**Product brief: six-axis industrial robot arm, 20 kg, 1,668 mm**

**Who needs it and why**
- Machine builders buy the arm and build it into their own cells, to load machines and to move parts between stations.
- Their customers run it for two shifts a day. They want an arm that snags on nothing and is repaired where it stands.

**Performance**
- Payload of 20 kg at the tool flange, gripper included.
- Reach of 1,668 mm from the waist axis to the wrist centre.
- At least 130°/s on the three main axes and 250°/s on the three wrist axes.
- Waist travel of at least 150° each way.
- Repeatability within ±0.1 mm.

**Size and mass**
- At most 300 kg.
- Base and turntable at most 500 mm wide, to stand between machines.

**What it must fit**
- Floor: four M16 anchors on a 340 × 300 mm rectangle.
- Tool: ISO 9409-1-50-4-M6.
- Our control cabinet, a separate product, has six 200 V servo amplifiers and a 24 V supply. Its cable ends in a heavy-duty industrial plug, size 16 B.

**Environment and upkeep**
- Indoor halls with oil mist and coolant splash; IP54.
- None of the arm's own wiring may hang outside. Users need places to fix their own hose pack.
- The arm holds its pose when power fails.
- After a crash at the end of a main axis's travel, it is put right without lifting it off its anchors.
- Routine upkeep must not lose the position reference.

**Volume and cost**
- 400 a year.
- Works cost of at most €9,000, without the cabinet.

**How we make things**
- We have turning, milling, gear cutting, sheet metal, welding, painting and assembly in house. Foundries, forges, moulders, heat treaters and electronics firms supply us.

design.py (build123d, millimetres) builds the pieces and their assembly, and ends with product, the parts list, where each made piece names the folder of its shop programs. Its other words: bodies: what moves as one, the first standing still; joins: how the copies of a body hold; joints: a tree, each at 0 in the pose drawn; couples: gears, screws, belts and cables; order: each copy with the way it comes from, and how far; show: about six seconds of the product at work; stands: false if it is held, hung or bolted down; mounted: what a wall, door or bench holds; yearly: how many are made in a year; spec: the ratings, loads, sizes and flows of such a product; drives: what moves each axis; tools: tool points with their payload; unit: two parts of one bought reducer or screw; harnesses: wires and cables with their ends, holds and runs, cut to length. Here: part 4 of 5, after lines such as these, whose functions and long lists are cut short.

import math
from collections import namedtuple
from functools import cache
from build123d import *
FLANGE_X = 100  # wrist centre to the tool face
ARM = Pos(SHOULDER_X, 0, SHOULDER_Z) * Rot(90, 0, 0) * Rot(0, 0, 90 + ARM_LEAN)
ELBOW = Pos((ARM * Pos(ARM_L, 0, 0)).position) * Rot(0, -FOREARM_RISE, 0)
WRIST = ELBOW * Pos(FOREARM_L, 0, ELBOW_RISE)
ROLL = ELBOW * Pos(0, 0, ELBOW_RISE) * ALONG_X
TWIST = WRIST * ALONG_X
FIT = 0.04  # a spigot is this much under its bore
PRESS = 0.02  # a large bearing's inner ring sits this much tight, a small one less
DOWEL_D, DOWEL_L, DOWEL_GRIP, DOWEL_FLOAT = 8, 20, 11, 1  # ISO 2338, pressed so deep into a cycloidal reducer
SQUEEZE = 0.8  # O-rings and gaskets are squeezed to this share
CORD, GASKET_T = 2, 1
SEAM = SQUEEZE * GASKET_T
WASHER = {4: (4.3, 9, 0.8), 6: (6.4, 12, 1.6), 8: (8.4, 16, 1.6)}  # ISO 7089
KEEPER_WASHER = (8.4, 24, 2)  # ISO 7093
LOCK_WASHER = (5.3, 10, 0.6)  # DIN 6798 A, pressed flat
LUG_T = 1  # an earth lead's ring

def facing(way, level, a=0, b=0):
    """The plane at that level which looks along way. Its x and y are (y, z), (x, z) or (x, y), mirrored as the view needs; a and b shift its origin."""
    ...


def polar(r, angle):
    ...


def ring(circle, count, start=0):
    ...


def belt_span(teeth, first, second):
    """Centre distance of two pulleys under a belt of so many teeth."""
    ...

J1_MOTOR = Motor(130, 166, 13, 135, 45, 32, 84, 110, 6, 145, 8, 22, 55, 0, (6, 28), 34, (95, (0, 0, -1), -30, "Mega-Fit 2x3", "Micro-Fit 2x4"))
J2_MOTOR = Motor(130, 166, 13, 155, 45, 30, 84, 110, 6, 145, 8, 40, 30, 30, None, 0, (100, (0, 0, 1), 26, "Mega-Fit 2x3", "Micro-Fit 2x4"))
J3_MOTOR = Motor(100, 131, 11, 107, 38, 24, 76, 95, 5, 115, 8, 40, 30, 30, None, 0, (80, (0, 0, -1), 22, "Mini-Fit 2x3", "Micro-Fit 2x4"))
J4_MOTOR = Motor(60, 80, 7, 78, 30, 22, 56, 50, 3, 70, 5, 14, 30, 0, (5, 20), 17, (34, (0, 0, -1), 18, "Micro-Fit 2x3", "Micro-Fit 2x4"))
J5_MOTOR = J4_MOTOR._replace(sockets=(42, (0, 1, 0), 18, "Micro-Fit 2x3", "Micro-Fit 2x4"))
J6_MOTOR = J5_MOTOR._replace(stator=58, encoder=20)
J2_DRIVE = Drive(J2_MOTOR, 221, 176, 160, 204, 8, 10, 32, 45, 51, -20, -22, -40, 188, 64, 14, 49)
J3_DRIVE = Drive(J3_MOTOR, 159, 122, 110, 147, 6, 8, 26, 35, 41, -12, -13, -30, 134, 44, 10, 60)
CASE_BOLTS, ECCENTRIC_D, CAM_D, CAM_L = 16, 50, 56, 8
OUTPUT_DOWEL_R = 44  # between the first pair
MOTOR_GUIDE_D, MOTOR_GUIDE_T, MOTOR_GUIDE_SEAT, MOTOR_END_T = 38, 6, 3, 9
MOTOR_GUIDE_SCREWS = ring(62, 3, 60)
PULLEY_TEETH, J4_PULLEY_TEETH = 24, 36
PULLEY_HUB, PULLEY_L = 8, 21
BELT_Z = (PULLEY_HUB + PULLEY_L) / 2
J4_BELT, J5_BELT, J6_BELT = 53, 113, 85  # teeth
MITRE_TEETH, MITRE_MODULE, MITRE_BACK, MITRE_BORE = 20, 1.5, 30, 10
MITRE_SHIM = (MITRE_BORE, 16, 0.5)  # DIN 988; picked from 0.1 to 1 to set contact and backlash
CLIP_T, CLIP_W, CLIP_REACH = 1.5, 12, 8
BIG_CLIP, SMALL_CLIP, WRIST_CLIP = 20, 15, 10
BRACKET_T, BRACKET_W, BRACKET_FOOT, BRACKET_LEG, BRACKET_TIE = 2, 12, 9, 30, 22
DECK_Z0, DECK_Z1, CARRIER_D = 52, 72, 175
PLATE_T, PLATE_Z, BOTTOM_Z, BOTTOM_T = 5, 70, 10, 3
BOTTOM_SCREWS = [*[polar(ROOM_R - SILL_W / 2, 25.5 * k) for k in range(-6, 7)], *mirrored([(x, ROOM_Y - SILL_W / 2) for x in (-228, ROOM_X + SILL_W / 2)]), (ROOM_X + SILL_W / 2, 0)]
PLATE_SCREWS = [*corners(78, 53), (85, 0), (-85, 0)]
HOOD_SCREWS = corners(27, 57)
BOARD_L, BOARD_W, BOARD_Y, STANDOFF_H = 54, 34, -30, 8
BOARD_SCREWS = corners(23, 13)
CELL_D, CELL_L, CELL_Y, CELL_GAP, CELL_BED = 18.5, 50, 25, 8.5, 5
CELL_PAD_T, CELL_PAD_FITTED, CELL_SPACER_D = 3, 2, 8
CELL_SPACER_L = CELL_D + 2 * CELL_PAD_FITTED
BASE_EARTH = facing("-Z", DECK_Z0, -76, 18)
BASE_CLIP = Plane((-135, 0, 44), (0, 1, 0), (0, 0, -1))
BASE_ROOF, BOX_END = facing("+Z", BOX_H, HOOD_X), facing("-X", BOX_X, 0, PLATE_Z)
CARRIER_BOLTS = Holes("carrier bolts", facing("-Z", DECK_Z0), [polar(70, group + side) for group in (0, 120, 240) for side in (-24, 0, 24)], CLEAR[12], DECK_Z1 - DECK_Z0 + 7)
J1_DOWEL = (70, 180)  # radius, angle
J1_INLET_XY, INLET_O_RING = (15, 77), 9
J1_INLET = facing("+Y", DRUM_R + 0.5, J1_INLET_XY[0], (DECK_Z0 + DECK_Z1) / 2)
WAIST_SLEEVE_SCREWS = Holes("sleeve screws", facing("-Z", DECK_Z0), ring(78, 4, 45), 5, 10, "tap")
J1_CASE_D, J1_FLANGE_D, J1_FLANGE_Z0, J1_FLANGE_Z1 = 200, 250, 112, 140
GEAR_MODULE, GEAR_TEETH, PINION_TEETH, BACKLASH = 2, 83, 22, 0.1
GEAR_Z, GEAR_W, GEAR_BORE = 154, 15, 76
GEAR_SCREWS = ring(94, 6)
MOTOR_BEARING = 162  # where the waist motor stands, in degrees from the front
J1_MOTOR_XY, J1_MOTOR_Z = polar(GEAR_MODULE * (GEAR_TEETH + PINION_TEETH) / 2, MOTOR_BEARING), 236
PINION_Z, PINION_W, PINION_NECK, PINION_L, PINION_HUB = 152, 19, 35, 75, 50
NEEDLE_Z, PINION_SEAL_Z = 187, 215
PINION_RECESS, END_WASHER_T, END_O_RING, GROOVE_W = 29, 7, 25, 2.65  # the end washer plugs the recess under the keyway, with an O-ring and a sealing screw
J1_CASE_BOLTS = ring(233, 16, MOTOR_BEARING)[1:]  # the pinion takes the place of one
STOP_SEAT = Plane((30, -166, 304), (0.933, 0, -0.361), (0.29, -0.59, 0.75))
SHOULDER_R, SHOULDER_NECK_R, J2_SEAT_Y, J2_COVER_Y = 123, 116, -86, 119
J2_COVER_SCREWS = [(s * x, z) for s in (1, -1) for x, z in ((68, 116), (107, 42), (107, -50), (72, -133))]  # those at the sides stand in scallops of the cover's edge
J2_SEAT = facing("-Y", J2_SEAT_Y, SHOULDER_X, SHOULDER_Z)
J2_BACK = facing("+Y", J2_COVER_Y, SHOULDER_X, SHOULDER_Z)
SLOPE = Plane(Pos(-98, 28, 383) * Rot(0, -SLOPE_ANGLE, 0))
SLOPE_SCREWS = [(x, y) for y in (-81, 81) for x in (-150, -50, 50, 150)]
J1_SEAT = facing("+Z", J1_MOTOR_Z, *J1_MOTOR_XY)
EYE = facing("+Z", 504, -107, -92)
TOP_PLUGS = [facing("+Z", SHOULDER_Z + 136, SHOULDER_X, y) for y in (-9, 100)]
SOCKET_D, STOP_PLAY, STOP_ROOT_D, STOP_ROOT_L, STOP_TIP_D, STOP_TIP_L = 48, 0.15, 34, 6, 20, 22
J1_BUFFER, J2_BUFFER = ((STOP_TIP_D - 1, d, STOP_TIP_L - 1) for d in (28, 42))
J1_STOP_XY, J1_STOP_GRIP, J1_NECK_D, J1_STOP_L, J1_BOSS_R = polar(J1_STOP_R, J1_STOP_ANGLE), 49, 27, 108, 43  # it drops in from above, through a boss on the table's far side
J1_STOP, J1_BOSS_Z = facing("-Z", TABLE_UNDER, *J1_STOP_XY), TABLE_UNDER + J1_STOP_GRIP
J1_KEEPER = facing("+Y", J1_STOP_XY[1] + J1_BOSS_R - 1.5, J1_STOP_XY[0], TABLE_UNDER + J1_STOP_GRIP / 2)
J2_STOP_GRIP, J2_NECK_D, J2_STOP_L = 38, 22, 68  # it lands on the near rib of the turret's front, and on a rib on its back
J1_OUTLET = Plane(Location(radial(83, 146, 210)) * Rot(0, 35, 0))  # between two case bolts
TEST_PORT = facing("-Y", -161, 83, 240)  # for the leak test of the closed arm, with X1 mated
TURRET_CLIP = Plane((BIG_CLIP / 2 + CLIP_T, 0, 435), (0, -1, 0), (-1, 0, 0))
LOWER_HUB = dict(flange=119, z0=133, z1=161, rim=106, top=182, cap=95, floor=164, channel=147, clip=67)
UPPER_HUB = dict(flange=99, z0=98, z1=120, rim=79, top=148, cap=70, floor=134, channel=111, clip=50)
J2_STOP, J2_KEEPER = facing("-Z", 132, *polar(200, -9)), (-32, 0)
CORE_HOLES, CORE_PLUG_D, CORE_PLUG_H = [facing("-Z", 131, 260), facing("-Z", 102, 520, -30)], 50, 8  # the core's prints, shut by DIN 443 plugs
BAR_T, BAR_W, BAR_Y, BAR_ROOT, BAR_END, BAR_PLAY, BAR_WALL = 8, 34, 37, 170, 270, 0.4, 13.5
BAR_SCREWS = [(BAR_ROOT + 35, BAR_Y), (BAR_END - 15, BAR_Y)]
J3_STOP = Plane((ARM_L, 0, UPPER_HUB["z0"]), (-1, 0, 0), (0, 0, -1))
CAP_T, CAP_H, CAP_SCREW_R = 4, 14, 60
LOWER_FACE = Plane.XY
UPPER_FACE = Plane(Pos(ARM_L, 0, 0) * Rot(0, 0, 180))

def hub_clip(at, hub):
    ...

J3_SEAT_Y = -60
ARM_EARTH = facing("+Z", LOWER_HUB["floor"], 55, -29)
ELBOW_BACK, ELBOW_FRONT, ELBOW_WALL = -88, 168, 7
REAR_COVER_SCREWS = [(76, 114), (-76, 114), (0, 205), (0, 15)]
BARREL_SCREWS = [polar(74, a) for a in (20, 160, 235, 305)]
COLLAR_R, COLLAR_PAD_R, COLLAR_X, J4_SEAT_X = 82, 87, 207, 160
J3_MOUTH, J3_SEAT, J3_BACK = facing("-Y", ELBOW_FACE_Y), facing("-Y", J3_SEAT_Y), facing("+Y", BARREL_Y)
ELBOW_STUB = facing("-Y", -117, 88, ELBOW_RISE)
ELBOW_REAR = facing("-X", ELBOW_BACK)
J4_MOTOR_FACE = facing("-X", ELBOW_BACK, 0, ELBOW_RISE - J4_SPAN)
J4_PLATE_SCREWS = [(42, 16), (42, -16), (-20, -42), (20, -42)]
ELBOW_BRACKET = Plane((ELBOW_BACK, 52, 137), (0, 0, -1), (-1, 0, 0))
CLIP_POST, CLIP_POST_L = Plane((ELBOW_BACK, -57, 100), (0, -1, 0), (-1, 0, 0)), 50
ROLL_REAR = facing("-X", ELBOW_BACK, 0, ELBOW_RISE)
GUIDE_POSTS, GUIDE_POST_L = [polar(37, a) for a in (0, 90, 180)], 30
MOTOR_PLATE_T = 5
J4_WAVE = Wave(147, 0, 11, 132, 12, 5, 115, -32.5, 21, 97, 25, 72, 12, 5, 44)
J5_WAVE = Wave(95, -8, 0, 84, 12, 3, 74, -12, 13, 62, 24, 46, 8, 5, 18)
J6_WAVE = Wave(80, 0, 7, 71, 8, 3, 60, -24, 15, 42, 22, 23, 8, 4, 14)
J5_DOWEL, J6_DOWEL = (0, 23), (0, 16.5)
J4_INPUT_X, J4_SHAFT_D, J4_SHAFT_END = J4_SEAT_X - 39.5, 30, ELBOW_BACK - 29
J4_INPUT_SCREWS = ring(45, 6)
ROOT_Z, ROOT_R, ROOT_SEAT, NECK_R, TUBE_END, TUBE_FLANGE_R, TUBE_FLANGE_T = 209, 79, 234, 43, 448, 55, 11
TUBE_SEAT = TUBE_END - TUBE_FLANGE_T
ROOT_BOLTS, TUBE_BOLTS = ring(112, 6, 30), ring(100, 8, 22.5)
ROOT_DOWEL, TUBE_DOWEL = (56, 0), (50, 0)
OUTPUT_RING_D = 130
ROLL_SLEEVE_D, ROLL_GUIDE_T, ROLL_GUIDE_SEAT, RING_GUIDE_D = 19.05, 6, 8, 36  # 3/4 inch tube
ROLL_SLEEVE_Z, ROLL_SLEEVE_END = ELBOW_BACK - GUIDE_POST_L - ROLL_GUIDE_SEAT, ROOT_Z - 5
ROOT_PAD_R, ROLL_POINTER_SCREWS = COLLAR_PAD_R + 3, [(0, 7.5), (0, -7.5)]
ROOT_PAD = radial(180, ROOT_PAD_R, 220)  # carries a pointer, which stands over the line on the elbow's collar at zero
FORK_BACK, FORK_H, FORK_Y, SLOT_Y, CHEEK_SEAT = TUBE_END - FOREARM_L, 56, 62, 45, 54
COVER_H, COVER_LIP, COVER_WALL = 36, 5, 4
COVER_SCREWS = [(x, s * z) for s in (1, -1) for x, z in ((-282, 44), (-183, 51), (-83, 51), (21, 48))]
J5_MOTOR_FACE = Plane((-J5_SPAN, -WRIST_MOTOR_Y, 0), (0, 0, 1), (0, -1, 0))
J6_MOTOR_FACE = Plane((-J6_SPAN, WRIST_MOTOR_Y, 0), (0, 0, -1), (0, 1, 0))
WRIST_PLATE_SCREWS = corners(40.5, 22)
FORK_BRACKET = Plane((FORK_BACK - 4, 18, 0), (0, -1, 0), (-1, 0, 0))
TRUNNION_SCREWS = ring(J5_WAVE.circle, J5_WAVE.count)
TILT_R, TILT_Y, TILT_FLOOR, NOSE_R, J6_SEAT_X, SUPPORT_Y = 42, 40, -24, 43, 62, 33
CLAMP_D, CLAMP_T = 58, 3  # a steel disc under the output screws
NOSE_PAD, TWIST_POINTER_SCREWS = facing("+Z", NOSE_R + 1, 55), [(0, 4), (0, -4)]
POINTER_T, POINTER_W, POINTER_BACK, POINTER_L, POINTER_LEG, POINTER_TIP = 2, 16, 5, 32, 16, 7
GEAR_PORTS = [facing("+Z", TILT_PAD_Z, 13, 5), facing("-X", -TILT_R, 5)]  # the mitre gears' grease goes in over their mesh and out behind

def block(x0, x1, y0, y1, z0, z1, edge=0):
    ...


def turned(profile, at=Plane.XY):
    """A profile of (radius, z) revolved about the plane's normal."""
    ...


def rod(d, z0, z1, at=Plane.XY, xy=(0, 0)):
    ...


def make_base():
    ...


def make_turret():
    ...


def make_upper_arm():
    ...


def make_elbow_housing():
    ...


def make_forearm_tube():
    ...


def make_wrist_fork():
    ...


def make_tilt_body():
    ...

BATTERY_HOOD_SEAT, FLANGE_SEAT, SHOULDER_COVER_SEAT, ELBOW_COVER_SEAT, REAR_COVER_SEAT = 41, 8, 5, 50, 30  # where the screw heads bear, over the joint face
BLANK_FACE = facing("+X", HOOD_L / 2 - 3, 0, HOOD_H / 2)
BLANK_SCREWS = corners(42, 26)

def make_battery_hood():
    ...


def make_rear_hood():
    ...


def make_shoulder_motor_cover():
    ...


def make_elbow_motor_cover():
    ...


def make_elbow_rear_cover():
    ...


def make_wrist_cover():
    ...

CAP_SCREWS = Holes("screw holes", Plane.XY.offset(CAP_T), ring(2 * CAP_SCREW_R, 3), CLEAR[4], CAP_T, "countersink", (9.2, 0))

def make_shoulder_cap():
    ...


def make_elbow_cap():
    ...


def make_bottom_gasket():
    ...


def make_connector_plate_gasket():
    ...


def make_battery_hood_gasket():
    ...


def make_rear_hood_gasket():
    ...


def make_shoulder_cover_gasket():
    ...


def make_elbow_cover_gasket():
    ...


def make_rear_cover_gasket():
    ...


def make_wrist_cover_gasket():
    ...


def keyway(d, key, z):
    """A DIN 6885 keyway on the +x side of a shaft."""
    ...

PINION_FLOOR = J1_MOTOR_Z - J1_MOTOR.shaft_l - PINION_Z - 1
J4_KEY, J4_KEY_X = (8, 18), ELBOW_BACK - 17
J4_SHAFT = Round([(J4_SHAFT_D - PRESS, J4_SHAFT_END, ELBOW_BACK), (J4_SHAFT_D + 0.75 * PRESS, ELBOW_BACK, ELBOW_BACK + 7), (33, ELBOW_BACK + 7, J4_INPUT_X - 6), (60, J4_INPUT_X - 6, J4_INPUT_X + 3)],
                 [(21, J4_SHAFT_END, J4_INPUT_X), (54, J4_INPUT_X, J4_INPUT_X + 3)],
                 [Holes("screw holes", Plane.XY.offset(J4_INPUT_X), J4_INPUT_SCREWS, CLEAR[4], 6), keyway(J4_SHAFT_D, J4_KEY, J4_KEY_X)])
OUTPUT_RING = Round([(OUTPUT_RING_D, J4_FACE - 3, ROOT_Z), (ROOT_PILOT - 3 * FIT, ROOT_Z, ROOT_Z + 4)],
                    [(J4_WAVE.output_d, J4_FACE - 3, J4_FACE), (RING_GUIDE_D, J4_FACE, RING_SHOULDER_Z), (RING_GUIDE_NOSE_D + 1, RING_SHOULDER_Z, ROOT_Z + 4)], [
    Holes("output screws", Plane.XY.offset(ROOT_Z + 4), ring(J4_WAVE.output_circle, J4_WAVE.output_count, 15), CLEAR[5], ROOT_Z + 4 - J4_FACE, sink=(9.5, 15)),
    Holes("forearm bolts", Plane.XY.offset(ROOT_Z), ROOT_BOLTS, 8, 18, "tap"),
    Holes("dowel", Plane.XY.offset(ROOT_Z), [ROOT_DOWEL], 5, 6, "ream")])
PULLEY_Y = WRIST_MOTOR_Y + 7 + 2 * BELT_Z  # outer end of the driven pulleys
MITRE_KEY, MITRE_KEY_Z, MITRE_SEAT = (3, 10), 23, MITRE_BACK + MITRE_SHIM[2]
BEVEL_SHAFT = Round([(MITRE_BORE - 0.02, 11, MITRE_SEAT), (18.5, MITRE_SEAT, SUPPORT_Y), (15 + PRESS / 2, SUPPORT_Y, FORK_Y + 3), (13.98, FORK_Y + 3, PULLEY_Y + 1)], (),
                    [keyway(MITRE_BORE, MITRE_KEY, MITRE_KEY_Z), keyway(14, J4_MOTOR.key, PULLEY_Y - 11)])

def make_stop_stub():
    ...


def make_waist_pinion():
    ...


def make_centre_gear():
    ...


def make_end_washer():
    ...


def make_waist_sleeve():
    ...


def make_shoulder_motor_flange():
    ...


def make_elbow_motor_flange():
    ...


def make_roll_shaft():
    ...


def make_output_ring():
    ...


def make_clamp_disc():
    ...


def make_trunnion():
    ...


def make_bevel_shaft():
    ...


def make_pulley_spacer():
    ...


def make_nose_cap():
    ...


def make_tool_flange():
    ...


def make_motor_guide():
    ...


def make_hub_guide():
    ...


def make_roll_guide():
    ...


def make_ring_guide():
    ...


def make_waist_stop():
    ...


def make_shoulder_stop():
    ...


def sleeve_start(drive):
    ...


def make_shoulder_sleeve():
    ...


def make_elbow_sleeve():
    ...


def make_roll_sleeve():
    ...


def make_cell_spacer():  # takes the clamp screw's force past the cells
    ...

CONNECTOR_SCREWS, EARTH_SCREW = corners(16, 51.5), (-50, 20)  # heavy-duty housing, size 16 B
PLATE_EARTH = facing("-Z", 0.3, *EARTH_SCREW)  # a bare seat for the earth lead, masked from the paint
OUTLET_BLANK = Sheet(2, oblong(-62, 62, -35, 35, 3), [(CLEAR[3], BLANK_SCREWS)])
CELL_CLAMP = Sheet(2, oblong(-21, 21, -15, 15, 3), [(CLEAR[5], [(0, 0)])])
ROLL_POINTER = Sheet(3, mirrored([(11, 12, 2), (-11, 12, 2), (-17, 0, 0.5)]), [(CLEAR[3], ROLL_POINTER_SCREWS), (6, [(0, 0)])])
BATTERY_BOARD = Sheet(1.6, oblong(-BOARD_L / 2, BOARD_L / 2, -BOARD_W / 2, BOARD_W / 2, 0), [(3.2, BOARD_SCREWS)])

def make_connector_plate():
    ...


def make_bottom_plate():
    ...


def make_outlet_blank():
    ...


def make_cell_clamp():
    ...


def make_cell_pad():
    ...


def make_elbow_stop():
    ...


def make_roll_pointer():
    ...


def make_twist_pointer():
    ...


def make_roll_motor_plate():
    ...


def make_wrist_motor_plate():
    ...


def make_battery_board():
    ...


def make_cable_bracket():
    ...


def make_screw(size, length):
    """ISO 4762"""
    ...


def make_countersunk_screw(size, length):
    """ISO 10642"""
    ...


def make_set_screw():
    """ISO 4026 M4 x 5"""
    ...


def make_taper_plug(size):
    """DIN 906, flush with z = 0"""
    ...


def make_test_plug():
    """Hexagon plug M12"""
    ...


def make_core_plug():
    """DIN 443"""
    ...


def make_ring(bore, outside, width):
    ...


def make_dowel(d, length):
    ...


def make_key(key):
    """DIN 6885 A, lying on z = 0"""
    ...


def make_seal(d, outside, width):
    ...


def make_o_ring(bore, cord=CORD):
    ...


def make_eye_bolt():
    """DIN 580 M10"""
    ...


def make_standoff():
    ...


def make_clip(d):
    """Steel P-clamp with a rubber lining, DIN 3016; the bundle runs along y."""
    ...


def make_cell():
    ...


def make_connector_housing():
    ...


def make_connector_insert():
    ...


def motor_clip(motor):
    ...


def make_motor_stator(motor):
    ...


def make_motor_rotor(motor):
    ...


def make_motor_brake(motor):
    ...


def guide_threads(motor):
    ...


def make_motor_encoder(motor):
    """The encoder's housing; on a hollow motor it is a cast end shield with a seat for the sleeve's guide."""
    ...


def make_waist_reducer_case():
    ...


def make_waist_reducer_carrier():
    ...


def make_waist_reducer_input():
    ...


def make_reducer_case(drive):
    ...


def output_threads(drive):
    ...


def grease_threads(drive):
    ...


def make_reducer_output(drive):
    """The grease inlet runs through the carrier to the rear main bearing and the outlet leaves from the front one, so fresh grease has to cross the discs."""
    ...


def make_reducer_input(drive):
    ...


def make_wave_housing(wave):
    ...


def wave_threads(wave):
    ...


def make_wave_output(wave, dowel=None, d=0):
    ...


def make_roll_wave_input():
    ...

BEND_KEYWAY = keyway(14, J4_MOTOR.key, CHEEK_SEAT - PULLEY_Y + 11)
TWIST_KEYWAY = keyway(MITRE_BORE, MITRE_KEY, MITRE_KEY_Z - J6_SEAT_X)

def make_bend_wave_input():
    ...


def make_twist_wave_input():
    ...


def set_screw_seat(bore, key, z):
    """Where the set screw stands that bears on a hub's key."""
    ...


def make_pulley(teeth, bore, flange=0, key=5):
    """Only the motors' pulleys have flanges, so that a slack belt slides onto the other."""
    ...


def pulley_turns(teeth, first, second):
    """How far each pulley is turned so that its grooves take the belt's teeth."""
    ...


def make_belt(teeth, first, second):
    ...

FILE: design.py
def make_mitre_gear():
    """Stock spiral mitre gear: the cone's apex at the origin, the hub toward +z. Both hands are drawn alike, with straight teeth"""
    r, m = MITRE_TEETH * MITRE_MODULE / 2, MITRE_MODULE
    toe, slant = 0.72, math.sqrt(0.5)
    flank = [(-1.5 * m, 0.88 * m), (-0.6 * m, 0.86 * m), (0, 0.74 * m), (0.5 * m, 0.56 * m), (m, 0.32 * m)]  # height over the pitch cone, half thickness
    heel = [Vector(r + h * slant, side * w, r - h * slant) for side in (1, -1) for h, w in flank[::side]]
    root = (r - 1.25 * m * slant, r + 1.25 * m * slant)
    with BuildPart() as gear:
        add(turned([(MITRE_BORE / 2, toe * root[1]), (toe * root[0], toe * root[1]), root, (12, 2 * r - 12), (12, MITRE_BACK), (MITRE_BORE / 2, MITRE_BACK)]))
        with PolarLocations(0, MITRE_TEETH):
            add(Solid.make_loft([Wire.make_polygon([p * k for p in heel]) for k in (0.998, toe + 0.002)], ruled=True))
        add([block(0, MITRE_BORE / 2 + 1.4, -1.5, 1.5, 0, MITRE_BACK), rod(4, -6, 3, set_screw_seat(MITRE_BORE, 3, MITRE_KEY_Z + 1))], mode=Mode.SUBTRACT)
    return gear.part


# ---------------------------------------------------------------- places
WORLD, FLIP = Location(), Rot(180, 0, 0)


def at(frame, plane, z=0, turn=0):
    return frame * Location(plane) * Pos(0, 0, z) * Rot(0, 0, turn)


def spots(frame, points, z=0, flip=WORLD):
    return [frame * Pos(x, y, z) * flip for x, y in points]


def hub_bolts(frame, hub, drive):
    return spots(frame, output_threads(drive).points, hub["floor"] - drive.bolt - 0.5)


def motor_screws(frame, motor):
    return spots(frame, ring(motor.circle, 4, 45), -motor.flange, FLIP)


def on_washers(places, washer):
    return [place * Pos(0, 0, washer[2]) for place in places]


def clip_screw(frame, d):
    return frame * Pos(d / 2 + CLIP_REACH, 0, 2 * CLIP_T)


ROOF = Location(BASE_ROOF)
HOOD, BED = ROOF * Pos(0, 0, SEAM), ROOF * Pos(0, CELL_Y, -CELL_BED)
PLATE, BOTTOM = at(WORLD, BOX_END, SEAM), Pos(0, 0, BOTTOM_Z - SEAM) * FLIP
BOARD = ROOF * Pos(0, BOARD_Y, STANDOFF_H)
CELLS = [BED * Pos(side * (CELL_D + CELL_GAP) / 2, 0, CELL_SPACER_L / 2) * Rot(90, 0, 0) for side in (-1, 1)]
J2, J3 = Location(J2_SEAT), at(ELBOW, J3_SEAT)
LOWER, UPPER = at(ARM, LOWER_FACE), at(ARM, UPPER_FACE)
J2_OUT, J3_OUT = LOWER * Pos(0, 0, -J2_SEAT_Y), UPPER * Pos(0, 0, -J3_SEAT_Y)
J4, J5, J6 = ROLL * Pos(0, 0, J4_SEAT_X), at(WRIST, facing("+Y", -CHEEK_SEAT)), TWIST * Pos(0, 0, J6_SEAT_X)
BEND = at(WRIST, facing("+Y", 0))
MOTORS = {1: J1_MOTOR, 2: J2_MOTOR, 3: J3_MOTOR, 4: J4_MOTOR, 5: J5_MOTOR, 6: J6_MOTOR}
MOTOR = {1: Location(J1_SEAT) * FLIP, 2: J2 * Pos(0, 0, J2_DRIVE.bottom) * Rot(0, 0, 180), 3: J3 * Pos(0, 0, J3_DRIVE.bottom) * Rot(0, 0, 90),
         4: at(ELBOW, J4_MOTOR_FACE, 0, 180), 5: at(WRIST, J5_MOTOR_FACE), 6: at(WRIST, J6_MOTOR_FACE)}
BELTS = {4: (J4_BELT, PULLEY_TEETH, J4_PULLEY_TEETH), 5: (J5_BELT, PULLEY_TEETH, PULLEY_TEETH), 6: (J6_BELT, PULLEY_TEETH, PULLEY_TEETH)}
PULLEY_GAP = 7  # motor flange to pulley
BELT = {n: MOTOR[n] * Pos(0, 0, PULLEY_GAP + BELT_Z) * Rot(0, 0, -90) for n in BELTS}
DRIVING = {n: BELT[n] * Rot(0, 0, pulley_turns(*BELTS[n])[0]) * Pos(0, 0, -BELT_Z) for n in BELTS}
DRIVEN = {n: BELT[n] * Pos(belt_span(*BELTS[n]), 0, 0) * Rot(0, 0, pulley_turns(*BELTS[n])[1]) * (WORLD if n == 4 else FLIP) * Pos(0, 0, -BELT_Z) for n in BELTS}
PINION_AT = Pos(*J1_MOTOR_XY, PINION_Z) * Rot(0, 0, MOTOR_BEARING + 180 + 180 / PINION_TEETH)
GEAR_AT = Rot(0, 0, MOTOR_BEARING)
ROTOR = {1: PINION_AT * Pos(0, 0, J1_MOTOR_Z - PINION_Z) * FLIP, 2: MOTOR[2], 3: MOTOR[3], **{n: DRIVING[n] * Pos(0, 0, -PULLEY_GAP) for n in BELTS}}
DRIVES, OUTPUTS = {2: J2_DRIVE, 3: J3_DRIVE}, {2: J2_OUT, 3: J3_OUT}
MOTOR_GUIDES = {n: at(MOTOR[n], guide_threads(MOTORS[n]).at) for n in DRIVES}
ROLL_GUIDE_AT = at(ELBOW, ROLL_REAR, GUIDE_POST_L)
GUIDE_SEATS = {**{n: spots(MOTOR_GUIDES[n], MOTOR_GUIDE_SCREWS, MOTOR_GUIDE_T) for n in DRIVES}, 4: spots(ROLL_GUIDE_AT, GUIDE_POSTS, ROLL_GUIDE_T)}
EARTHS = [at(PLATE, PLATE_EARTH, LUG_T), at(WORLD, BASE_EARTH, LUG_T), at(ARM, ARM_EARTH, LUG_T)]
ROOT_SEATS, TUBE_SEATS = spots(ROLL, ROOT_BOLTS, ROOT_SEAT - WASHER[8][2]), spots(ROLL, TUBE_BOLTS, TUBE_SEAT, FLIP)
ROLL_SHAFT_AT = DRIVEN[4] * FLIP * Pos(0, 0, PULLEY_GAP - ELBOW_BACK)
BEND_INPUT = DRIVEN[5] * Pos(0, 0, PULLEY_Y - CHEEK_SEAT)
BEVEL_AT = DRIVEN[6] * FLIP * Pos(0, 0, -PULLEY_Y)
BEVEL_TURN = Plane(BEND).x_dir.get_signed_angle(Plane(BEVEL_AT).x_dir, Plane(BEND).z_dir)
MITRE_AT = TWIST * Rot(0, 0, (180 / MITRE_TEETH - BEVEL_TURN) % (360 / MITRE_TEETH))
TWIST_INPUT = MITRE_AT * Pos(0, 0, J6_SEAT_X)
KEYS = {**{f"J{n} motor key": (f"J{n} rotor", m.key, at(ROTOR[n], keyway(m.shaft, m.key, m.key_z).at)) for n, m in MOTORS.items() if m.key},
        "Roll shaft key": ("J4 input", J4_KEY, at(ROLL_SHAFT_AT, J4_SHAFT.cuts[1].at)),
        "J5 input key": ("J5 input", J4_MOTOR.key, at(BEND_INPUT, BEND_KEYWAY.at)),
        "Bevel pulley key": ("bevel shaft", J4_MOTOR.key, at(BEVEL_AT, BEVEL_SHAFT.cuts[1].at)),
        "Bevel gear key": ("bevel shaft", MITRE_KEY, at(BEVEL_AT, BEVEL_SHAFT.cuts[0].at)),
        "J6 input key": ("J6 input", MITRE_KEY, at(TWIST_INPUT, TWIST_KEYWAY.at))}
SET_SCREWS = [*[(f"J{n} rotor", at(DRIVING[n], set_screw_seat(14, 5, PULLEY_HUB / 2))) for n in BELTS],
              *[(body, at(DRIVEN[n], set_screw_seat(bore, width, PULLEY_HUB / 2))) for n, body, bore, width in ((4, "J4 input", J4_SHAFT_D, J4_KEY[0]), (5, "J5 input", 14, 5), (6, "bevel shaft", 14, 5))],
              *[(body, at(place, set_screw_seat(MITRE_BORE, 3, MITRE_KEY_Z + 1))) for body, place in (("bevel shaft", BEVEL_AT), ("J6 input", MITRE_AT))]]
BIG_CLIPS = [Location(BASE_CLIP), Location(TURRET_CLIP)]
SMALL_CLIPS = [at(MOTOR[2], motor_clip(J2_MOTOR)), at(ARM, hub_clip(LOWER_FACE, LOWER_HUB)), at(ARM, hub_clip(UPPER_FACE, UPPER_HUB)), at(MOTOR[3], motor_clip(J3_MOTOR))]
WRIST_CLIP_AT = at(ELBOW, CLIP_POST) * Pos(-WRIST_CLIP / 2 - CLIP_REACH, 0, CLIP_POST_L)
BRACKETS = [at(ELBOW, ELBOW_BRACKET), at(WRIST, FORK_BRACKET)]
COVERS = [WRIST * Rot(a, 0, 0) * Pos(0, 0, FORK_Y + SEAM) for a in (90, -90)]
CAPS = [LOWER * Pos(0, 0, LOWER_HUB["floor"]) * Rot(0, 0, J2_DRIVE.turn), UPPER * Pos(0, 0, UPPER_HUB["floor"]) * Rot(0, 0, J3_DRIVE.turn)]
KEEPER_SEAT = at(ARM, J2_STOP) * Pos(*J2_KEEPER)
STUBS = [Location(STOP_SEAT), at(ELBOW, ELBOW_STUB)]
PLATE_SEATS = {4: spots(at(ELBOW, J4_MOTOR_FACE), J4_PLATE_SCREWS, MOTOR_PLATE_T), **{n: spots(MOTOR[n], WRIST_PLATE_SCREWS, MOTOR_PLATE_T) for n in (5, 6)}}

# ISO 4762 screws, class 12.9, tightened as class 8.8 where head or thread bears on aluminium. They go in with sealing thread locker; the earth screws have serrated washers instead, and sealant shuts the open end of the one in the connector plate.
# Body, size, length, places
SCREWS = {
    "Carrier bolt": ("base", 12, 40, spots(Location(CARRIER_BOLTS.at), CARRIER_BOLTS.points)),
    "Waist sleeve screw": ("base", 5, 12, spots(Location(WAIST_SLEEVE_SCREWS.at), WAIST_SLEEVE_SCREWS.points, 5)),
    "Bottom plate screw": ("base", 5, 12, spots(BOTTOM, BOTTOM_SCREWS, BOTTOM_T)),
    "Connector plate screw": ("base", 5, 12, spots(PLATE, PLATE_SCREWS, PLATE_T)),
    "Connector screw": ("base", 4, 8, spots(PLATE, CONNECTOR_SCREWS, PLATE_T + 4)),
    "Earth screw": ("base", 5, 6, on_washers(EARTHS[:1], LOCK_WASHER)),
    "Base earth screw": ("base", 5, 8, on_washers(EARTHS[1:2], LOCK_WASHER)),
    "Battery hood screw": ("base", 5, 50, spots(HOOD, HOOD_SCREWS, BATTERY_HOOD_SEAT)),
    "Blank screw": ("base", 3, 6, spots(at(HOOD, BLANK_FACE), BLANK_SCREWS, OUTLET_BLANK.t)),
    "Cell clamp screw": ("base", 5, 30, [BED * Pos(0, 0, CELL_SPACER_L + CELL_CLAMP.t)]),
    "Board screw": ("base", 3, 6, spots(BOARD, BOARD_SCREWS, BATTERY_BOARD.t)),
    "Base clip screw": ("base", 5, 10, [clip_screw(BIG_CLIPS[0], BIG_CLIP)]),
    "J1 case bolt": ("turret", 10, 45, spots(WORLD, J1_CASE_BOLTS, J1_FLANGE_Z0, FLIP)),
    "Gear screw": ("J1 input", 5, 16, spots(GEAR_AT, GEAR_SCREWS, GEAR_Z + GEAR_W - 5.5)),
    "Pinion screw": ("J1 rotor", 6, 20, [PINION_AT * Pos(0, 0, PINION_FLOOR - END_WASHER_T) * FLIP]),
    "Waist keeper screw": ("turret", 8, 30, [Location(J1_KEEPER)]),
    "Shoulder keeper screw": ("upper arm", 8, 16, on_washers([KEEPER_SEAT], KEEPER_WASHER)),
    "Housing plug": ("turret", 10, 12, [Location(plane) for plane in TOP_PLUGS]),
    "J1 motor screw": ("turret", 8, 25, motor_screws(MOTOR[1], J1_MOTOR)),
    "J2 motor screw": ("turret", 8, 25, motor_screws(MOTOR[2], J2_MOTOR)),
    "J2 case bolt": ("turret", 8, 45, spots(J2, ring(J2_DRIVE.circle, CASE_BOLTS), J2_DRIVE.flange_z)),
    "Turret clip screw": ("turret", 5, 10, [clip_screw(BIG_CLIPS[1], BIG_CLIP)]),
    "J2 clip screw": ("turret", 5, 10, [clip_screw(SMALL_CLIPS[0], SMALL_CLIP)]),
    "Rear hood screw": ("turret", 6, 16, spots(Location(SLOPE), SLOPE_SCREWS, SEAM + FLANGE_SEAT)),
    "Shoulder cover screw": ("turret", 6, 16, spots(Location(J2_BACK), J2_COVER_SCREWS, SEAM + SHOULDER_COVER_SEAT)),
    "J2 output bolt": ("upper arm", 14, 35, hub_bolts(LOWER, LOWER_HUB, J2_DRIVE)),
    "J3 output bolt": ("upper arm", 10, 40, hub_bolts(UPPER, UPPER_HUB, J3_DRIVE)),
    "Arm clip screw": ("upper arm", 5, 10, [clip_screw(place, SMALL_CLIP) for place in SMALL_CLIPS[1:3]]),
    "Arm earth screw": ("upper arm", 5, 8, on_washers(EARTHS[2:], LOCK_WASHER)),
    "J3 motor screw": ("elbow", 8, 22, motor_screws(MOTOR[3], J3_MOTOR)),
    **{f"J{n} grease plug": ("upper arm", 8, 8, spots(OUTPUTS[n], grease_threads(drive).points, drive.face)) for n, drive in DRIVES.items()},
    **{f"J{n} guide screw": (body, 4, length, on_washers(GUIDE_SEATS[n], WASHER[4])) for n, body, length in ((2, "turret", 16), (3, "elbow", 16), (4, "elbow", 45))},
    "J3 case bolt": ("elbow", 6, 40, spots(J3, ring(J3_DRIVE.circle, CASE_BOLTS), J3_DRIVE.flange_z)),
    "J3 clip screw": ("elbow", 5, 10, [clip_screw(SMALL_CLIPS[3], SMALL_CLIP)]),
    "Elbow cover screw": ("elbow", 5, 60, spots(at(ELBOW, J3_BACK), BARREL_SCREWS, SEAM + ELBOW_COVER_SEAT)),
    "Rear cover screw": ("elbow", 5, 40, spots(at(ELBOW, ELBOW_REAR), REAR_COVER_SCREWS, SEAM + REAR_COVER_SEAT)),
    "J4 reducer screw": ("elbow", 5, 25, spots(J4, ring(J4_WAVE.circle, J4_WAVE.count), J4_WAVE.z1)),
    "Elbow bracket screw": ("elbow", 5, 8, [BRACKETS[0] * Pos(0, 0, BRACKET_T)]),
    "Wrist clip screw": ("elbow", 5, 60, [clip_screw(WRIST_CLIP_AT, WRIST_CLIP)]),
    "Roll shaft screw": ("J4 input", 4, 12, spots(ROLL_SHAFT_AT, J4_INPUT_SCREWS, J4_INPUT_X - 6, FLIP)),
    **{f"J{n} motor screw": (body, 5, 12, motor_screws(MOTOR[n], MOTORS[n])) for n, body in ((4, "elbow"), (5, "forearm"), (6, "forearm"))},
    **{f"J{n} plate screw": (body, 4, 16, on_washers(PLATE_SEATS[n], WASHER[4])) for n, body in ((4, "elbow"), (5, "forearm"), (6, "forearm"))},
    "Output ring screw": ("forearm", 5, 20, spots(ROLL, OUTPUT_RING.cuts[0].points, ROOT_Z - 11)),
    "Forearm bolt": ("forearm", 8, 40, on_washers(ROOT_SEATS, WASHER[8])),
    "Roll pointer screw": ("forearm", 3, 10, spots(at(ROLL, ROOT_PAD), ROLL_POINTER_SCREWS, ROLL_POINTER.t)),
    "Fork bolt": ("forearm", 6, 30, on_washers(TUBE_SEATS, WASHER[6])),
    "Fork bracket screw": ("forearm", 5, 8, [BRACKETS[1] * Pos(0, 0, BRACKET_T)]),
    "J5 reducer screw": ("forearm", 3, 16, spots(BEND, TRUNNION_SCREWS, -FORK_Y, FLIP)),
    "Trunnion screw": ("forearm", 3, 16, spots(BEND, TRUNNION_SCREWS, FORK_Y)),
    "Near cover screw": ("forearm", 4, 12, spots(COVERS[0], COVER_SCREWS, COVER_LIP)),
    "Far cover screw": ("forearm", 4, 12, spots(COVERS[1], COVER_SCREWS, COVER_LIP)),
    "Tilt body screw": ("tilt body", J5_WAVE.output_screw, 16, spots(BEND, wave_threads(J5_WAVE).points, TILT_FLOOR + CLAMP_T)),  # steel on steel: 12 kN each
    "Twist pointer screw": ("tilt body", 3, 8, spots(at(WRIST, NOSE_PAD), TWIST_POINTER_SCREWS, POINTER_T)),
    "J6 reducer screw": ("tilt body", 3, 20, spots(J6, ring(J6_WAVE.circle, J6_WAVE.count), 13)),
    "Tool flange screw": ("flange", 4, 14, spots(TWIST, wave_threads(J6_WAVE).points, FLANGE_X - 10)),
}
# Ball bearings, sealed on both sides, with C3 clearance; only the inner rings are pressed. Name, bore, parting between the rings, outside, bodies of the inner and outer ring, place
BEARINGS = {"Roll bearing": ("deep-groove ball bearing 6806-2RS C3, 30 x 42 x 7", 30, 34, 42, "J4 input", "elbow", ROLL * Pos(0, 0, ELBOW_BACK)),
            "Support bearing": ("deep-groove ball bearing 6810-2RS C3, 50 x 65 x 7", 50, 55.5, 65, "forearm", "tilt body", BEND * Pos(0, 0, SUPPORT_Y)),
            "Gear bearing": ("deep-groove ball bearing 6902-2RS C3, 15 x 28 x 7", 15, 19.2, 28, "bevel shaft", "forearm", BEND * Pos(0, 0, SUPPORT_Y)),
            "Pulley bearing": ("deep-groove ball bearing 6902-2RS C3, 15 x 28 x 7", 15, 19.2, 28, "bevel shaft", "forearm", BEND * Pos(0, 0, FORK_Y - 7))}


def screws(name):
    _, size, length, places = SCREWS[name]
    return [place * make_screw(size, length) for place in places]


def key(name):
    return KEYS[name][2] * make_key(KEYS[name][1])


def bearing(name, outer):
    _, bore, parting, outside, _, _, place = BEARINGS[name]
    r, seat = (parting / 2 + 0.05, outside / 2) if outer else (parting / 2, bore / 2)
    return place * turned([(seat, 7), (seat, 0), (r, 0), (r, 2), (r + 1, 3), (r + 1, 4), (r, 5), (r, 7)])


if __name__ == "__main__":
    wrist_cover, stub, wrist_plate, bracket, mitre_gear = make_wrist_cover(), make_stop_stub(), make_wrist_motor_plate(), make_cable_bracket(), make_mitre_gear()
    assembly = Compound(children=[
        make_base(),  # Base-1
        BOTTOM * Pos(0, 0, -SEAM) * make_bottom_gasket(),  # Bottom gasket-1
        BOTTOM * make_bottom_plate(),  # Bottom plate-1
        Location(BOX_END) * make_connector_plate_gasket(),  # Connector plate gasket-1
        PLATE * make_connector_plate(),  # Connector plate-1
        PLATE * Pos(0, 0, PLATE_T) * make_connector_housing(),  # Connector housing-1
        PLATE * Pos(0, 0, PLATE_T) * make_connector_insert(),  # Connector insert-1
        ROOF * make_battery_hood_gasket(),  # Battery hood gasket-1
        HOOD * make_battery_hood(),  # Battery hood-1
        at(HOOD, BLANK_FACE) * make_outlet_blank(),  # Outlet blank-1
        BOARD * make_battery_board(),  # Battery board-1
        *[place * make_standoff() for place in spots(BOARD, BOARD_SCREWS, -STANDOFF_H)],  # Standoff
        *[place * make_cell() for place in CELLS],  # Battery
        *[BED * Pos(0, 0, z) * make_cell_pad() for z in (0, CELL_SPACER_L - CELL_PAD_T)],  # Cell pad
        BED * make_cell_spacer(),  # Cell spacer-1
        BED * Pos(0, 0, CELL_SPACER_L) * make_cell_clamp(),  # Cell clamp-1
        Pos(0, 0, DECK_Z0) * make_waist_sleeve(),  # Waist sleeve-1
        Pos(0, 0, DECK_Z0 + 1.5) * make_o_ring(60),  # Sleeve O-ring-1
        Pos(0, 0, DECK_Z1 - SQUEEZE * CORD / 2) * make_o_ring(86),  # Carrier O-ring-1
        make_waist_reducer_carrier(),  # J1 reducer carrier-1
        make_waist_reducer_case(),  # J1 reducer case-1
        GEAR_AT * make_waist_reducer_input(),  # J1 reducer input-1
        GEAR_AT * Pos(0, 0, GEAR_Z) * make_centre_gear(),  # Centre gear-1
        PINION_AT * make_waist_pinion(),  # Waist pinion-1
        PINION_AT * Pos(0, 0, PINION_FLOOR - END_WASHER_T) * make_end_washer(),  # End washer-1
        PINION_AT * Pos(0, 0, PINION_FLOOR - END_WASHER_T / 2) * make_o_ring(END_O_RING),  # End washer O-ring-1
        Pos(*J1_MOTOR_XY, NEEDLE_Z) * make_ring(PINION_HUB + FIT, 58 + 3 * PRESS, 25),  # Needle bearing-1
        Pos(*J1_MOTOR_XY, PINION_SEAL_Z + 8) * FLIP * make_seal(PINION_HUB, 72, 8),  # Pinion seal-1
        Pos(0, 0, 184) * FLIP * make_seal(60, 80, 8),  # Waist sleeve seal-1
        Pos(0, 0, J1_FLANGE_Z1 + 4) * make_o_ring(J1_CASE_D - 3.5),  # J1 O-ring-1
        make_turret(),  # Turret-1
        Location(J1_STOP) * make_waist_stop(),  # Waist stop-1
        at(WORLD, J1_STOP, J1_STOP_L - STOP_TIP_L) * make_ring(*J1_BUFFER),  # Waist buffer-1
        Pos(*J1_INLET_XY, DECK_Z1 - SQUEEZE * CORD / 2) * make_o_ring(INLET_O_RING),  # Inlet O-ring-1
        *[Location(port) * make_taper_plug(14) for port in (J1_INLET, J1_OUTLET)],  # J1 grease plug
        Location(TEST_PORT) * make_test_plug(),  # Test plug-1
        Location(SLOPE) * make_rear_hood_gasket(),  # Rear hood gasket-1
        at(WORLD, SLOPE, SEAM) * make_rear_hood(),  # Rear hood-1
        Location(J2_BACK) * make_shoulder_cover_gasket(),  # Shoulder cover gasket-1
        at(WORLD, J2_BACK, SEAM) * make_shoulder_motor_cover(),  # Shoulder motor cover-1
        Location(EYE) * make_eye_bolt(),  # Lifting eye-1
        *[place * stub for place in STUBS],  # Stop stub
        J2 * make_shoulder_motor_flange(),  # Shoulder motor flange-1
        J2 * make_reducer_case(J2_DRIVE),  # J2 reducer case-1
        J2_OUT * make_reducer_output(J2_DRIVE),  # J2 reducer output-1
        ROTOR[2] * Pos(0, 0, -J2_DRIVE.bottom) * make_reducer_input(J2_DRIVE),  # J2 reducer input-1
        J2 * make_o_ring(J2_DRIVE.body_d - 3.5),  # J2 O-ring-1
        J2 * Pos(0, 0, sleeve_start(J2_DRIVE)) * make_shoulder_sleeve(),  # Shoulder sleeve-1
        *[place * make_motor_guide() for place in MOTOR_GUIDES.values()],  # Motor guide
        *[OUTPUTS[n] * Pos(0, 0, drive.face) * make_hub_guide() for n, drive in DRIVES.items()],  # Hub guide
        ARM * make_upper_arm(),  # Upper arm-1
        at(ARM, J2_STOP) * make_shoulder_stop(),  # Shoulder stop-1
        at(ARM, J2_STOP, J2_STOP_L - STOP_TIP_L) * make_ring(*J2_BUFFER),  # Shoulder buffer-1

        KEEPER_SEAT * make_ring(*KEEPER_WASHER),  # Keeper washer-1
        at(ARM, J3_STOP) * make_elbow_stop(),  # Elbow stop-1
        *[place * make_countersunk_screw(6, 16) for place in spots(at(ARM, J3_STOP), BAR_SCREWS, BAR_T - 0.18)],  # Elbow stop screw
        *[at(ARM, hole, -CORE_PLUG_H - 1) * make_core_plug() for hole in CORE_HOLES],  # Core plug
        CAPS[0] * make_shoulder_cap(),  # Shoulder cap-1
        CAPS[1] * make_elbow_cap(),  # Elbow cap-1
        *[place * make_countersunk_screw(4, 12) for cap in CAPS for place in spots(cap, CAP_SCREWS.points, CAP_T - 0.12)],  # Cap screw
        ELBOW * make_elbow_housing(),  # Elbow housing-1
        at(ELBOW, J3_BACK) * make_elbow_cover_gasket(),  # Elbow cover gasket-1
        at(ELBOW, J3_BACK, SEAM) * make_elbow_motor_cover(),  # Elbow motor cover-1
        at(ELBOW, ELBOW_REAR) * make_rear_cover_gasket(),  # Rear cover gasket-1
        at(ELBOW, ELBOW_REAR, SEAM) * make_elbow_rear_cover(),  # Elbow rear cover-1
        J3 * Rot(0, 0, 90) * make_elbow_motor_flange(),  # Elbow motor flange-1
        J3 * make_reducer_case(J3_DRIVE),  # J3 reducer case-1
        J3_OUT * make_reducer_output(J3_DRIVE),  # J3 reducer output-1
        ROTOR[3] * Pos(0, 0, -J3_DRIVE.bottom) * make_reducer_input(J3_DRIVE),  # J3 reducer input-1
        J3 * make_o_ring(J3_DRIVE.body_d - 3.5),  # J3 O-ring-1
        J3 * Pos(0, 0, sleeve_start(J3_DRIVE)) * make_elbow_sleeve(),  # Elbow sleeve-1
        J4 * make_wave_housing(J4_WAVE),  # J4 reducer case-1
        J4 * make_wave_output(J4_WAVE),  # J4 reducer output-1
        ROLL_SHAFT_AT * Pos(0, 0, J4_SEAT_X) * make_roll_wave_input(),  # J4 reducer input-1
        ROLL_SHAFT_AT * make_roll_shaft(),  # Roll shaft-1
        at(ELBOW, J4_MOTOR_FACE) * make_roll_motor_plate(),  # Roll motor plate-1
        ROLL * make_output_ring(),  # Output ring-1
        ROLL * Pos(0, 0, COLLAR_X - 1) * FLIP * make_seal(OUTPUT_RING_D, 150, 10),  # Forearm seal-1
        ROLL * Pos(0, 0, ROLL_SLEEVE_Z) * make_roll_sleeve(),  # Roll sleeve-1
        ROLL_GUIDE_AT * make_roll_guide(),  # Roll guide-1
        *[place * make_ring(4.3, 8, GUIDE_POST_L) for place in spots(at(ELBOW, ROLL_REAR), GUIDE_POSTS)],  # Guide post
        ROLL * make_ring_guide(),  # Ring guide-1
        ROLL * make_forearm_tube(),  # Forearm tube-1
        at(ROLL, ROOT_PAD) * make_roll_pointer(),  # Roll pointer-1
        WRIST * make_wrist_fork(),  # Wrist fork-1
        *[place * Pos(0, 0, -SEAM) * make_wrist_cover_gasket() for place in COVERS],  # Wrist cover gasket
        *[place * wrist_cover for place in COVERS],  # Wrist cover
        *[MOTOR[n] * wrist_plate for n in (5, 6)],  # Wrist motor plate
        J5 * make_wave_housing(J5_WAVE),  # J5 reducer case-1
        J5 * make_wave_output(J5_WAVE, J5_DOWEL, 5),  # J5 reducer output-1
        BEND_INPUT * make_bend_wave_input(),  # J5 reducer input-1
        BEND * make_trunnion(),  # Trunnion-1
        BEVEL_AT * make_bevel_shaft(),  # Bevel shaft-1
        BEND * make_pulley_spacer(),  # Pulley spacer-1
        *[place * mitre_gear for place in (BEVEL_AT, MITRE_AT)],  # Mitre gear
        *[place * Pos(0, 0, MITRE_BACK) * make_ring(*MITRE_SHIM) for place in (BEVEL_AT, MITRE_AT)],  # Mitre shim
        WRIST * make_tilt_body(),  # Tilt body-1
        BEND * Pos(0, 0, TILT_FLOOR) * make_clamp_disc(),  # Clamp disc-1
        at(WRIST, NOSE_PAD, POINTER_T) * FLIP * make_twist_pointer(),  # Twist pointer-1
        *[at(WRIST, port, -0.5) * make_taper_plug(8) for port in GEAR_PORTS],  # Wrist grease plug
        J6 * make_wave_housing(J6_WAVE),  # J6 reducer case-1
        J6 * make_wave_output(J6_WAVE, J6_DOWEL, 4),  # J6 reducer output-1
        TWIST_INPUT * make_twist_wave_input(),  # J6 reducer input-1
        J6 * make_nose_cap(),  # Nose cap-1
        TWIST * make_tool_flange(),  # Tool flange-1
        MOTOR[1] * make_motor_stator(MOTORS[1]),  # J1 motor-1
        ROTOR[1] * make_motor_rotor(MOTORS[1]),  # J1 rotor-1
        MOTOR[1] * make_motor_brake(MOTORS[1]),  # J1 brake-1
        MOTOR[1] * make_motor_encoder(MOTORS[1]),  # J1 encoder-1
        MOTOR[2] * make_motor_stator(MOTORS[2]),  # J2 motor-1
        ROTOR[2] * make_motor_rotor(MOTORS[2]),  # J2 rotor-1
        MOTOR[2] * make_motor_brake(MOTORS[2]),  # J2 brake-1
        MOTOR[2] * make_motor_encoder(MOTORS[2]),  # J2 encoder-1
        MOTOR[3] * make_motor_stator(MOTORS[3]),  # J3 motor-1
        ROTOR[3] * make_motor_rotor(MOTORS[3]),  # J3 rotor-1
        MOTOR[3] * make_motor_brake(MOTORS[3]),  # J3 brake-1
        MOTOR[3] * make_motor_encoder(MOTORS[3]),  # J3 encoder-1
        MOTOR[4] * make_motor_stator(MOTORS[4]),  # J4 motor-1
        ROTOR[4] * make_motor_rotor(MOTORS[4]),  # J4 rotor-1
        MOTOR[4] * make_motor_brake(MOTORS[4]),  # J4 brake-1
        MOTOR[4] * make_motor_encoder(MOTORS[4]),  # J4 encoder-1
        MOTOR[5] * make_motor_stator(MOTORS[5]),  # J5 motor-1
        ROTOR[5] * make_motor_rotor(MOTORS[5]),  # J5 rotor-1
        MOTOR[5] * make_motor_brake(MOTORS[5]),  # J5 brake-1
        MOTOR[5] * make_motor_encoder(MOTORS[5]),  # J5 encoder-1
        MOTOR[6] * make_motor_stator(MOTORS[6]),  # J6 motor-1
        ROTOR[6] * make_motor_rotor(MOTORS[6]),  # J6 rotor-1
        MOTOR[6] * make_motor_brake(MOTORS[6]),  # J6 brake-1
        MOTOR[6] * make_motor_encoder(MOTORS[6]),  # J6 encoder-1
        *[place * make_pulley(PULLEY_TEETH, 14, 1) for place in DRIVING.values()],  # Pulley
        *[DRIVEN[n] * make_pulley(PULLEY_TEETH, 14) for n in (5, 6)],  # Plain pulley
        DRIVEN[4] * make_pulley(J4_PULLEY_TEETH, J4_SHAFT_D, key=J4_KEY[0]),  # Hollow pulley-1
        BELT[4] * make_belt(*BELTS[4]),  # J4 belt-1
        BELT[5] * make_belt(*BELTS[5]),  # J5 belt-1
        BELT[6] * make_belt(*BELTS[6]),  # J6 belt-1
        *[place * make_clip(BIG_CLIP) for place in BIG_CLIPS],  # Large clip
        *[place * make_clip(SMALL_CLIP) for place in SMALL_CLIPS],  # Small clip
        at(ELBOW, CLIP_POST) * make_ring(5.3, 10, CLIP_POST_L),  # Clip post-1
        WRIST_CLIP_AT * make_clip(WRIST_CLIP),  # Wrist clip-1
        *[place * bracket for place in BRACKETS],  # Cable bracket
        Pos(*polar(*J1_DOWEL), DECK_Z1 + DOWEL_GRIP - DOWEL_L) * make_dowel(DOWEL_D, DOWEL_L),  # Large dowel-1
        *[OUTPUTS[n] * Pos(*polar(OUTPUT_DOWEL_R, drive.turn), drive.face - DOWEL_GRIP) * make_dowel(DOWEL_D, DOWEL_L) for n, drive in DRIVES.items()],  # Large dowel
        *[ROLL * Pos(*xy, z - 6) * make_dowel(5, 12) for xy, z in ((ROOT_DOWEL, ROOT_Z), (TUBE_DOWEL, TUBE_END))],  # Small dowel
        J5 * Pos(*J5_DOWEL, J5_WAVE.face - 6) * make_dowel(5, 12),  # Small dowel-3
        J6 * Pos(*J6_DOWEL, J6_WAVE.face - 6) * make_dowel(4, 10),  # Flange dowel-1
        *[place * make_set_screw() for _, place in SET_SCREWS],  # Set screw
        *[place * make_ring(*WASHER[4]) for places in (*PLATE_SEATS.values(), *GUIDE_SEATS.values()) for place in places],  # Washer
        *[place * make_ring(*WASHER[8]) for place in ROOT_SEATS],  # Forearm washer
        *[place * make_ring(*WASHER[6]) for place in TUBE_SEATS],  # Fork washer
        *[place * make_ring(*LOCK_WASHER) for place in EARTHS],  # Lock washer
        bearing("Roll bearing", False),  # Roll bearing inner ring-1
        bearing("Roll bearing", True),  # Roll bearing outer ring-1
        bearing("Support bearing", False),  # Support bearing inner ring-1
        bearing("Support bearing", True),  # Support bearing outer ring-1
        bearing("Gear bearing", False),  # Gear bearing inner ring-1
        bearing("Gear bearing", True),  # Gear bearing outer ring-1
        bearing("Pulley bearing", False),  # Pulley bearing inner ring-1
        bearing("Pulley bearing", True),  # Pulley bearing outer ring-1
        key("J1 motor key"),  # J1 motor key-1
        key("J4 motor key"),  # J4 motor key-1
        key("J5 motor key"),  # J5 motor key-1
        key("J6 motor key"),  # J6 motor key-1
        key("Roll shaft key"),  # Roll shaft key-1
        key("J5 input key"),  # J5 input key-1
        key("Bevel pulley key"),  # Bevel pulley key-1
        key("Bevel gear key"),  # Bevel gear key-1
        key("J6 input key"),  # J6 input key-1
        *screws("Carrier bolt"),  # Carrier bolt
        *screws("Waist sleeve screw"),  # Waist sleeve screw
        *screws("Bottom plate screw"),  # Bottom plate screw
        *screws("Connector plate screw"),  # Connector plate screw
        *screws("Connector screw"),  # Connector screw
        *screws("Earth screw"),  # Earth screw
        *screws("Base earth screw"),  # Base earth screw
        *screws("Battery hood screw"),  # Battery hood screw
        *screws("Blank screw"),  # Blank screw
        *screws("Cell clamp screw"),  # Cell clamp screw
        *screws("Board screw"),  # Board screw
        *screws("Base clip screw"),  # Base clip screw
        *screws("J1 case bolt"),  # J1 case bolt
        *screws("Gear screw"),  # Gear screw
        *screws("Pinion screw"),  # Pinion screw
        *screws("Waist keeper screw"),  # Waist keeper screw
        *screws("Shoulder keeper screw"),  # Shoulder keeper screw
        *screws("Housing plug"),  # Housing plug
        *screws("J1 motor screw"),  # J1 motor screw
        *screws("J2 motor screw"),  # J2 motor screw
        *screws("J2 grease plug"),  # J2 grease plug
        *screws("J2 case bolt"),  # J2 case bolt
        *screws("Turret clip screw"),  # Turret clip screw
        *screws("J2 clip screw"),  # J2 clip screw
        *screws("Rear hood screw"),  # Rear hood screw
        *screws("Shoulder cover screw"),  # Shoulder cover screw
        *screws("J2 output bolt"),  # J2 output bolt
        *screws("J3 output bolt"),  # J3 output bolt
        *screws("Arm clip screw"),  # Arm clip screw
        *screws("Arm earth screw"),  # Arm earth screw
        *screws("J3 motor screw"),  # J3 motor screw
        *screws("J3 grease plug"),  # J3 grease plug
        *screws("J2 guide screw"),  # J2 guide screw
        *screws("J3 guide screw"),  # J3 guide screw
        *screws("J4 guide screw"),  # J4 guide screw
        *screws("J3 case bolt"),  # J3 case bolt
        *screws("J3 clip screw"),  # J3 clip screw
        *screws("Elbow cover screw"),  # Elbow cover screw
        *screws("Rear cover screw"),  # Rear cover screw
        *screws("J4 reducer screw"),  # J4 reducer screw
        *screws("Elbow bracket screw"),  # Elbow bracket screw
        *screws("Wrist clip screw"),  # Wrist clip screw
        *screws("Roll shaft screw"),  # Roll shaft screw
        *screws("J4 motor screw"),  # J4 motor screw
        *screws("J5 motor screw"),  # J5 motor screw
        *screws("J6 motor screw"),  # J6 motor screw
        *screws("J4 plate screw"),  # J4 plate screw
        *screws("J5 plate screw"),  # J5 plate screw
        *screws("J6 plate screw"),  # J6 plate screw
        *screws("Output ring screw"),  # Output ring screw
        *screws("Forearm bolt"),  # Forearm bolt
        *screws("Roll pointer screw"),  # Roll pointer screw
        *screws("Twist pointer screw"),  # Twist pointer screw
        *screws("Fork bolt"),  # Fork bolt
        *screws("Fork bracket screw"),  # Fork bracket screw
        *screws("J5 reducer screw"),  # J5 reducer screw
        *screws("Trunnion screw"),  # Trunnion screw
        *screws("Near cover screw"),  # Near cover screw
        *screws("Far cover screw"),  # Far cover screw
        *screws("Tilt body screw"),  # Tilt body screw
        *screws("J6 reducer screw"),  # J6 reducer screw
        *screws("Tool flange screw"),  # Tool flange screw
    ])


# ---------------------------------------------------------------- what the product is made of
ORANGE = "#f85c1e paint"
IRON, CAST_ALU, ALU, STEEL, GEAR_STEEL, SHEET = "ductile iron", "aluminium A356", "aluminium 6061-T6", "alloy steel 42CrMo4", "case-hardening steel 16MnCr5", "mild steel S235"
MADE = {(IRON, ORANGE): ["Base", "Turret", "Upper arm"],
        (CAST_ALU, ORANGE): ["Elbow housing", "Forearm tube", "Wrist fork", "Tilt body", "Battery hood", "Rear hood", "Shoulder motor cover", "Elbow motor cover", "Elbow rear cover", "Wrist cover", "Shoulder cap"],
        (ALU, ORANGE): ["Nose cap", "Elbow cap"],
        (ALU, "aluminium"): ["Shoulder motor flange", "Elbow motor flange"],
        ("steel C45", ORANGE): ["Stop stub"],
        ("steel C45", "blackened steel"): ["Waist sleeve", "End washer", "Pulley spacer"],
        (STEEL, "blackened steel"): ["Roll shaft", "Output ring", "Trunnion", "Clamp disc", "Bevel shaft", "Waist stop", "Shoulder stop"],
        (STEEL, "nickel"): ["Tool flange"],
        (GEAR_STEEL, "ground steel"): ["Waist pinion", "Centre gear"],
        (SHEET, ORANGE): ["Connector plate", "Roll pointer", "Twist pointer"],
        ("structural steel S355", "zinc steel"): ["Elbow stop"],
        (SHEET, "zinc steel"): ["Bottom plate", "Cell clamp", "Cell spacer", "Roll motor plate", "Wrist motor plate", "Cable bracket"],
        ("acetal (POM)", "black plastic"): ["Outlet blank", "Motor guide", "Hub guide", "Roll guide", "Ring guide"],
        ("stainless steel 304", "ground steel"): ["Shoulder sleeve", "Elbow sleeve", "Roll sleeve"],
        ("rubber NBR", "black rubber"): ["Bottom gasket", "Connector plate gasket", "Battery hood gasket", "Rear hood gasket", "Shoulder cover gasket", "Elbow cover gasket", "Rear cover gasket", "Wrist cover gasket"],
        ("foam", "black rubber"): ["Cell pad"],
        ("FR4", "green plastic"): ["Battery board"]}
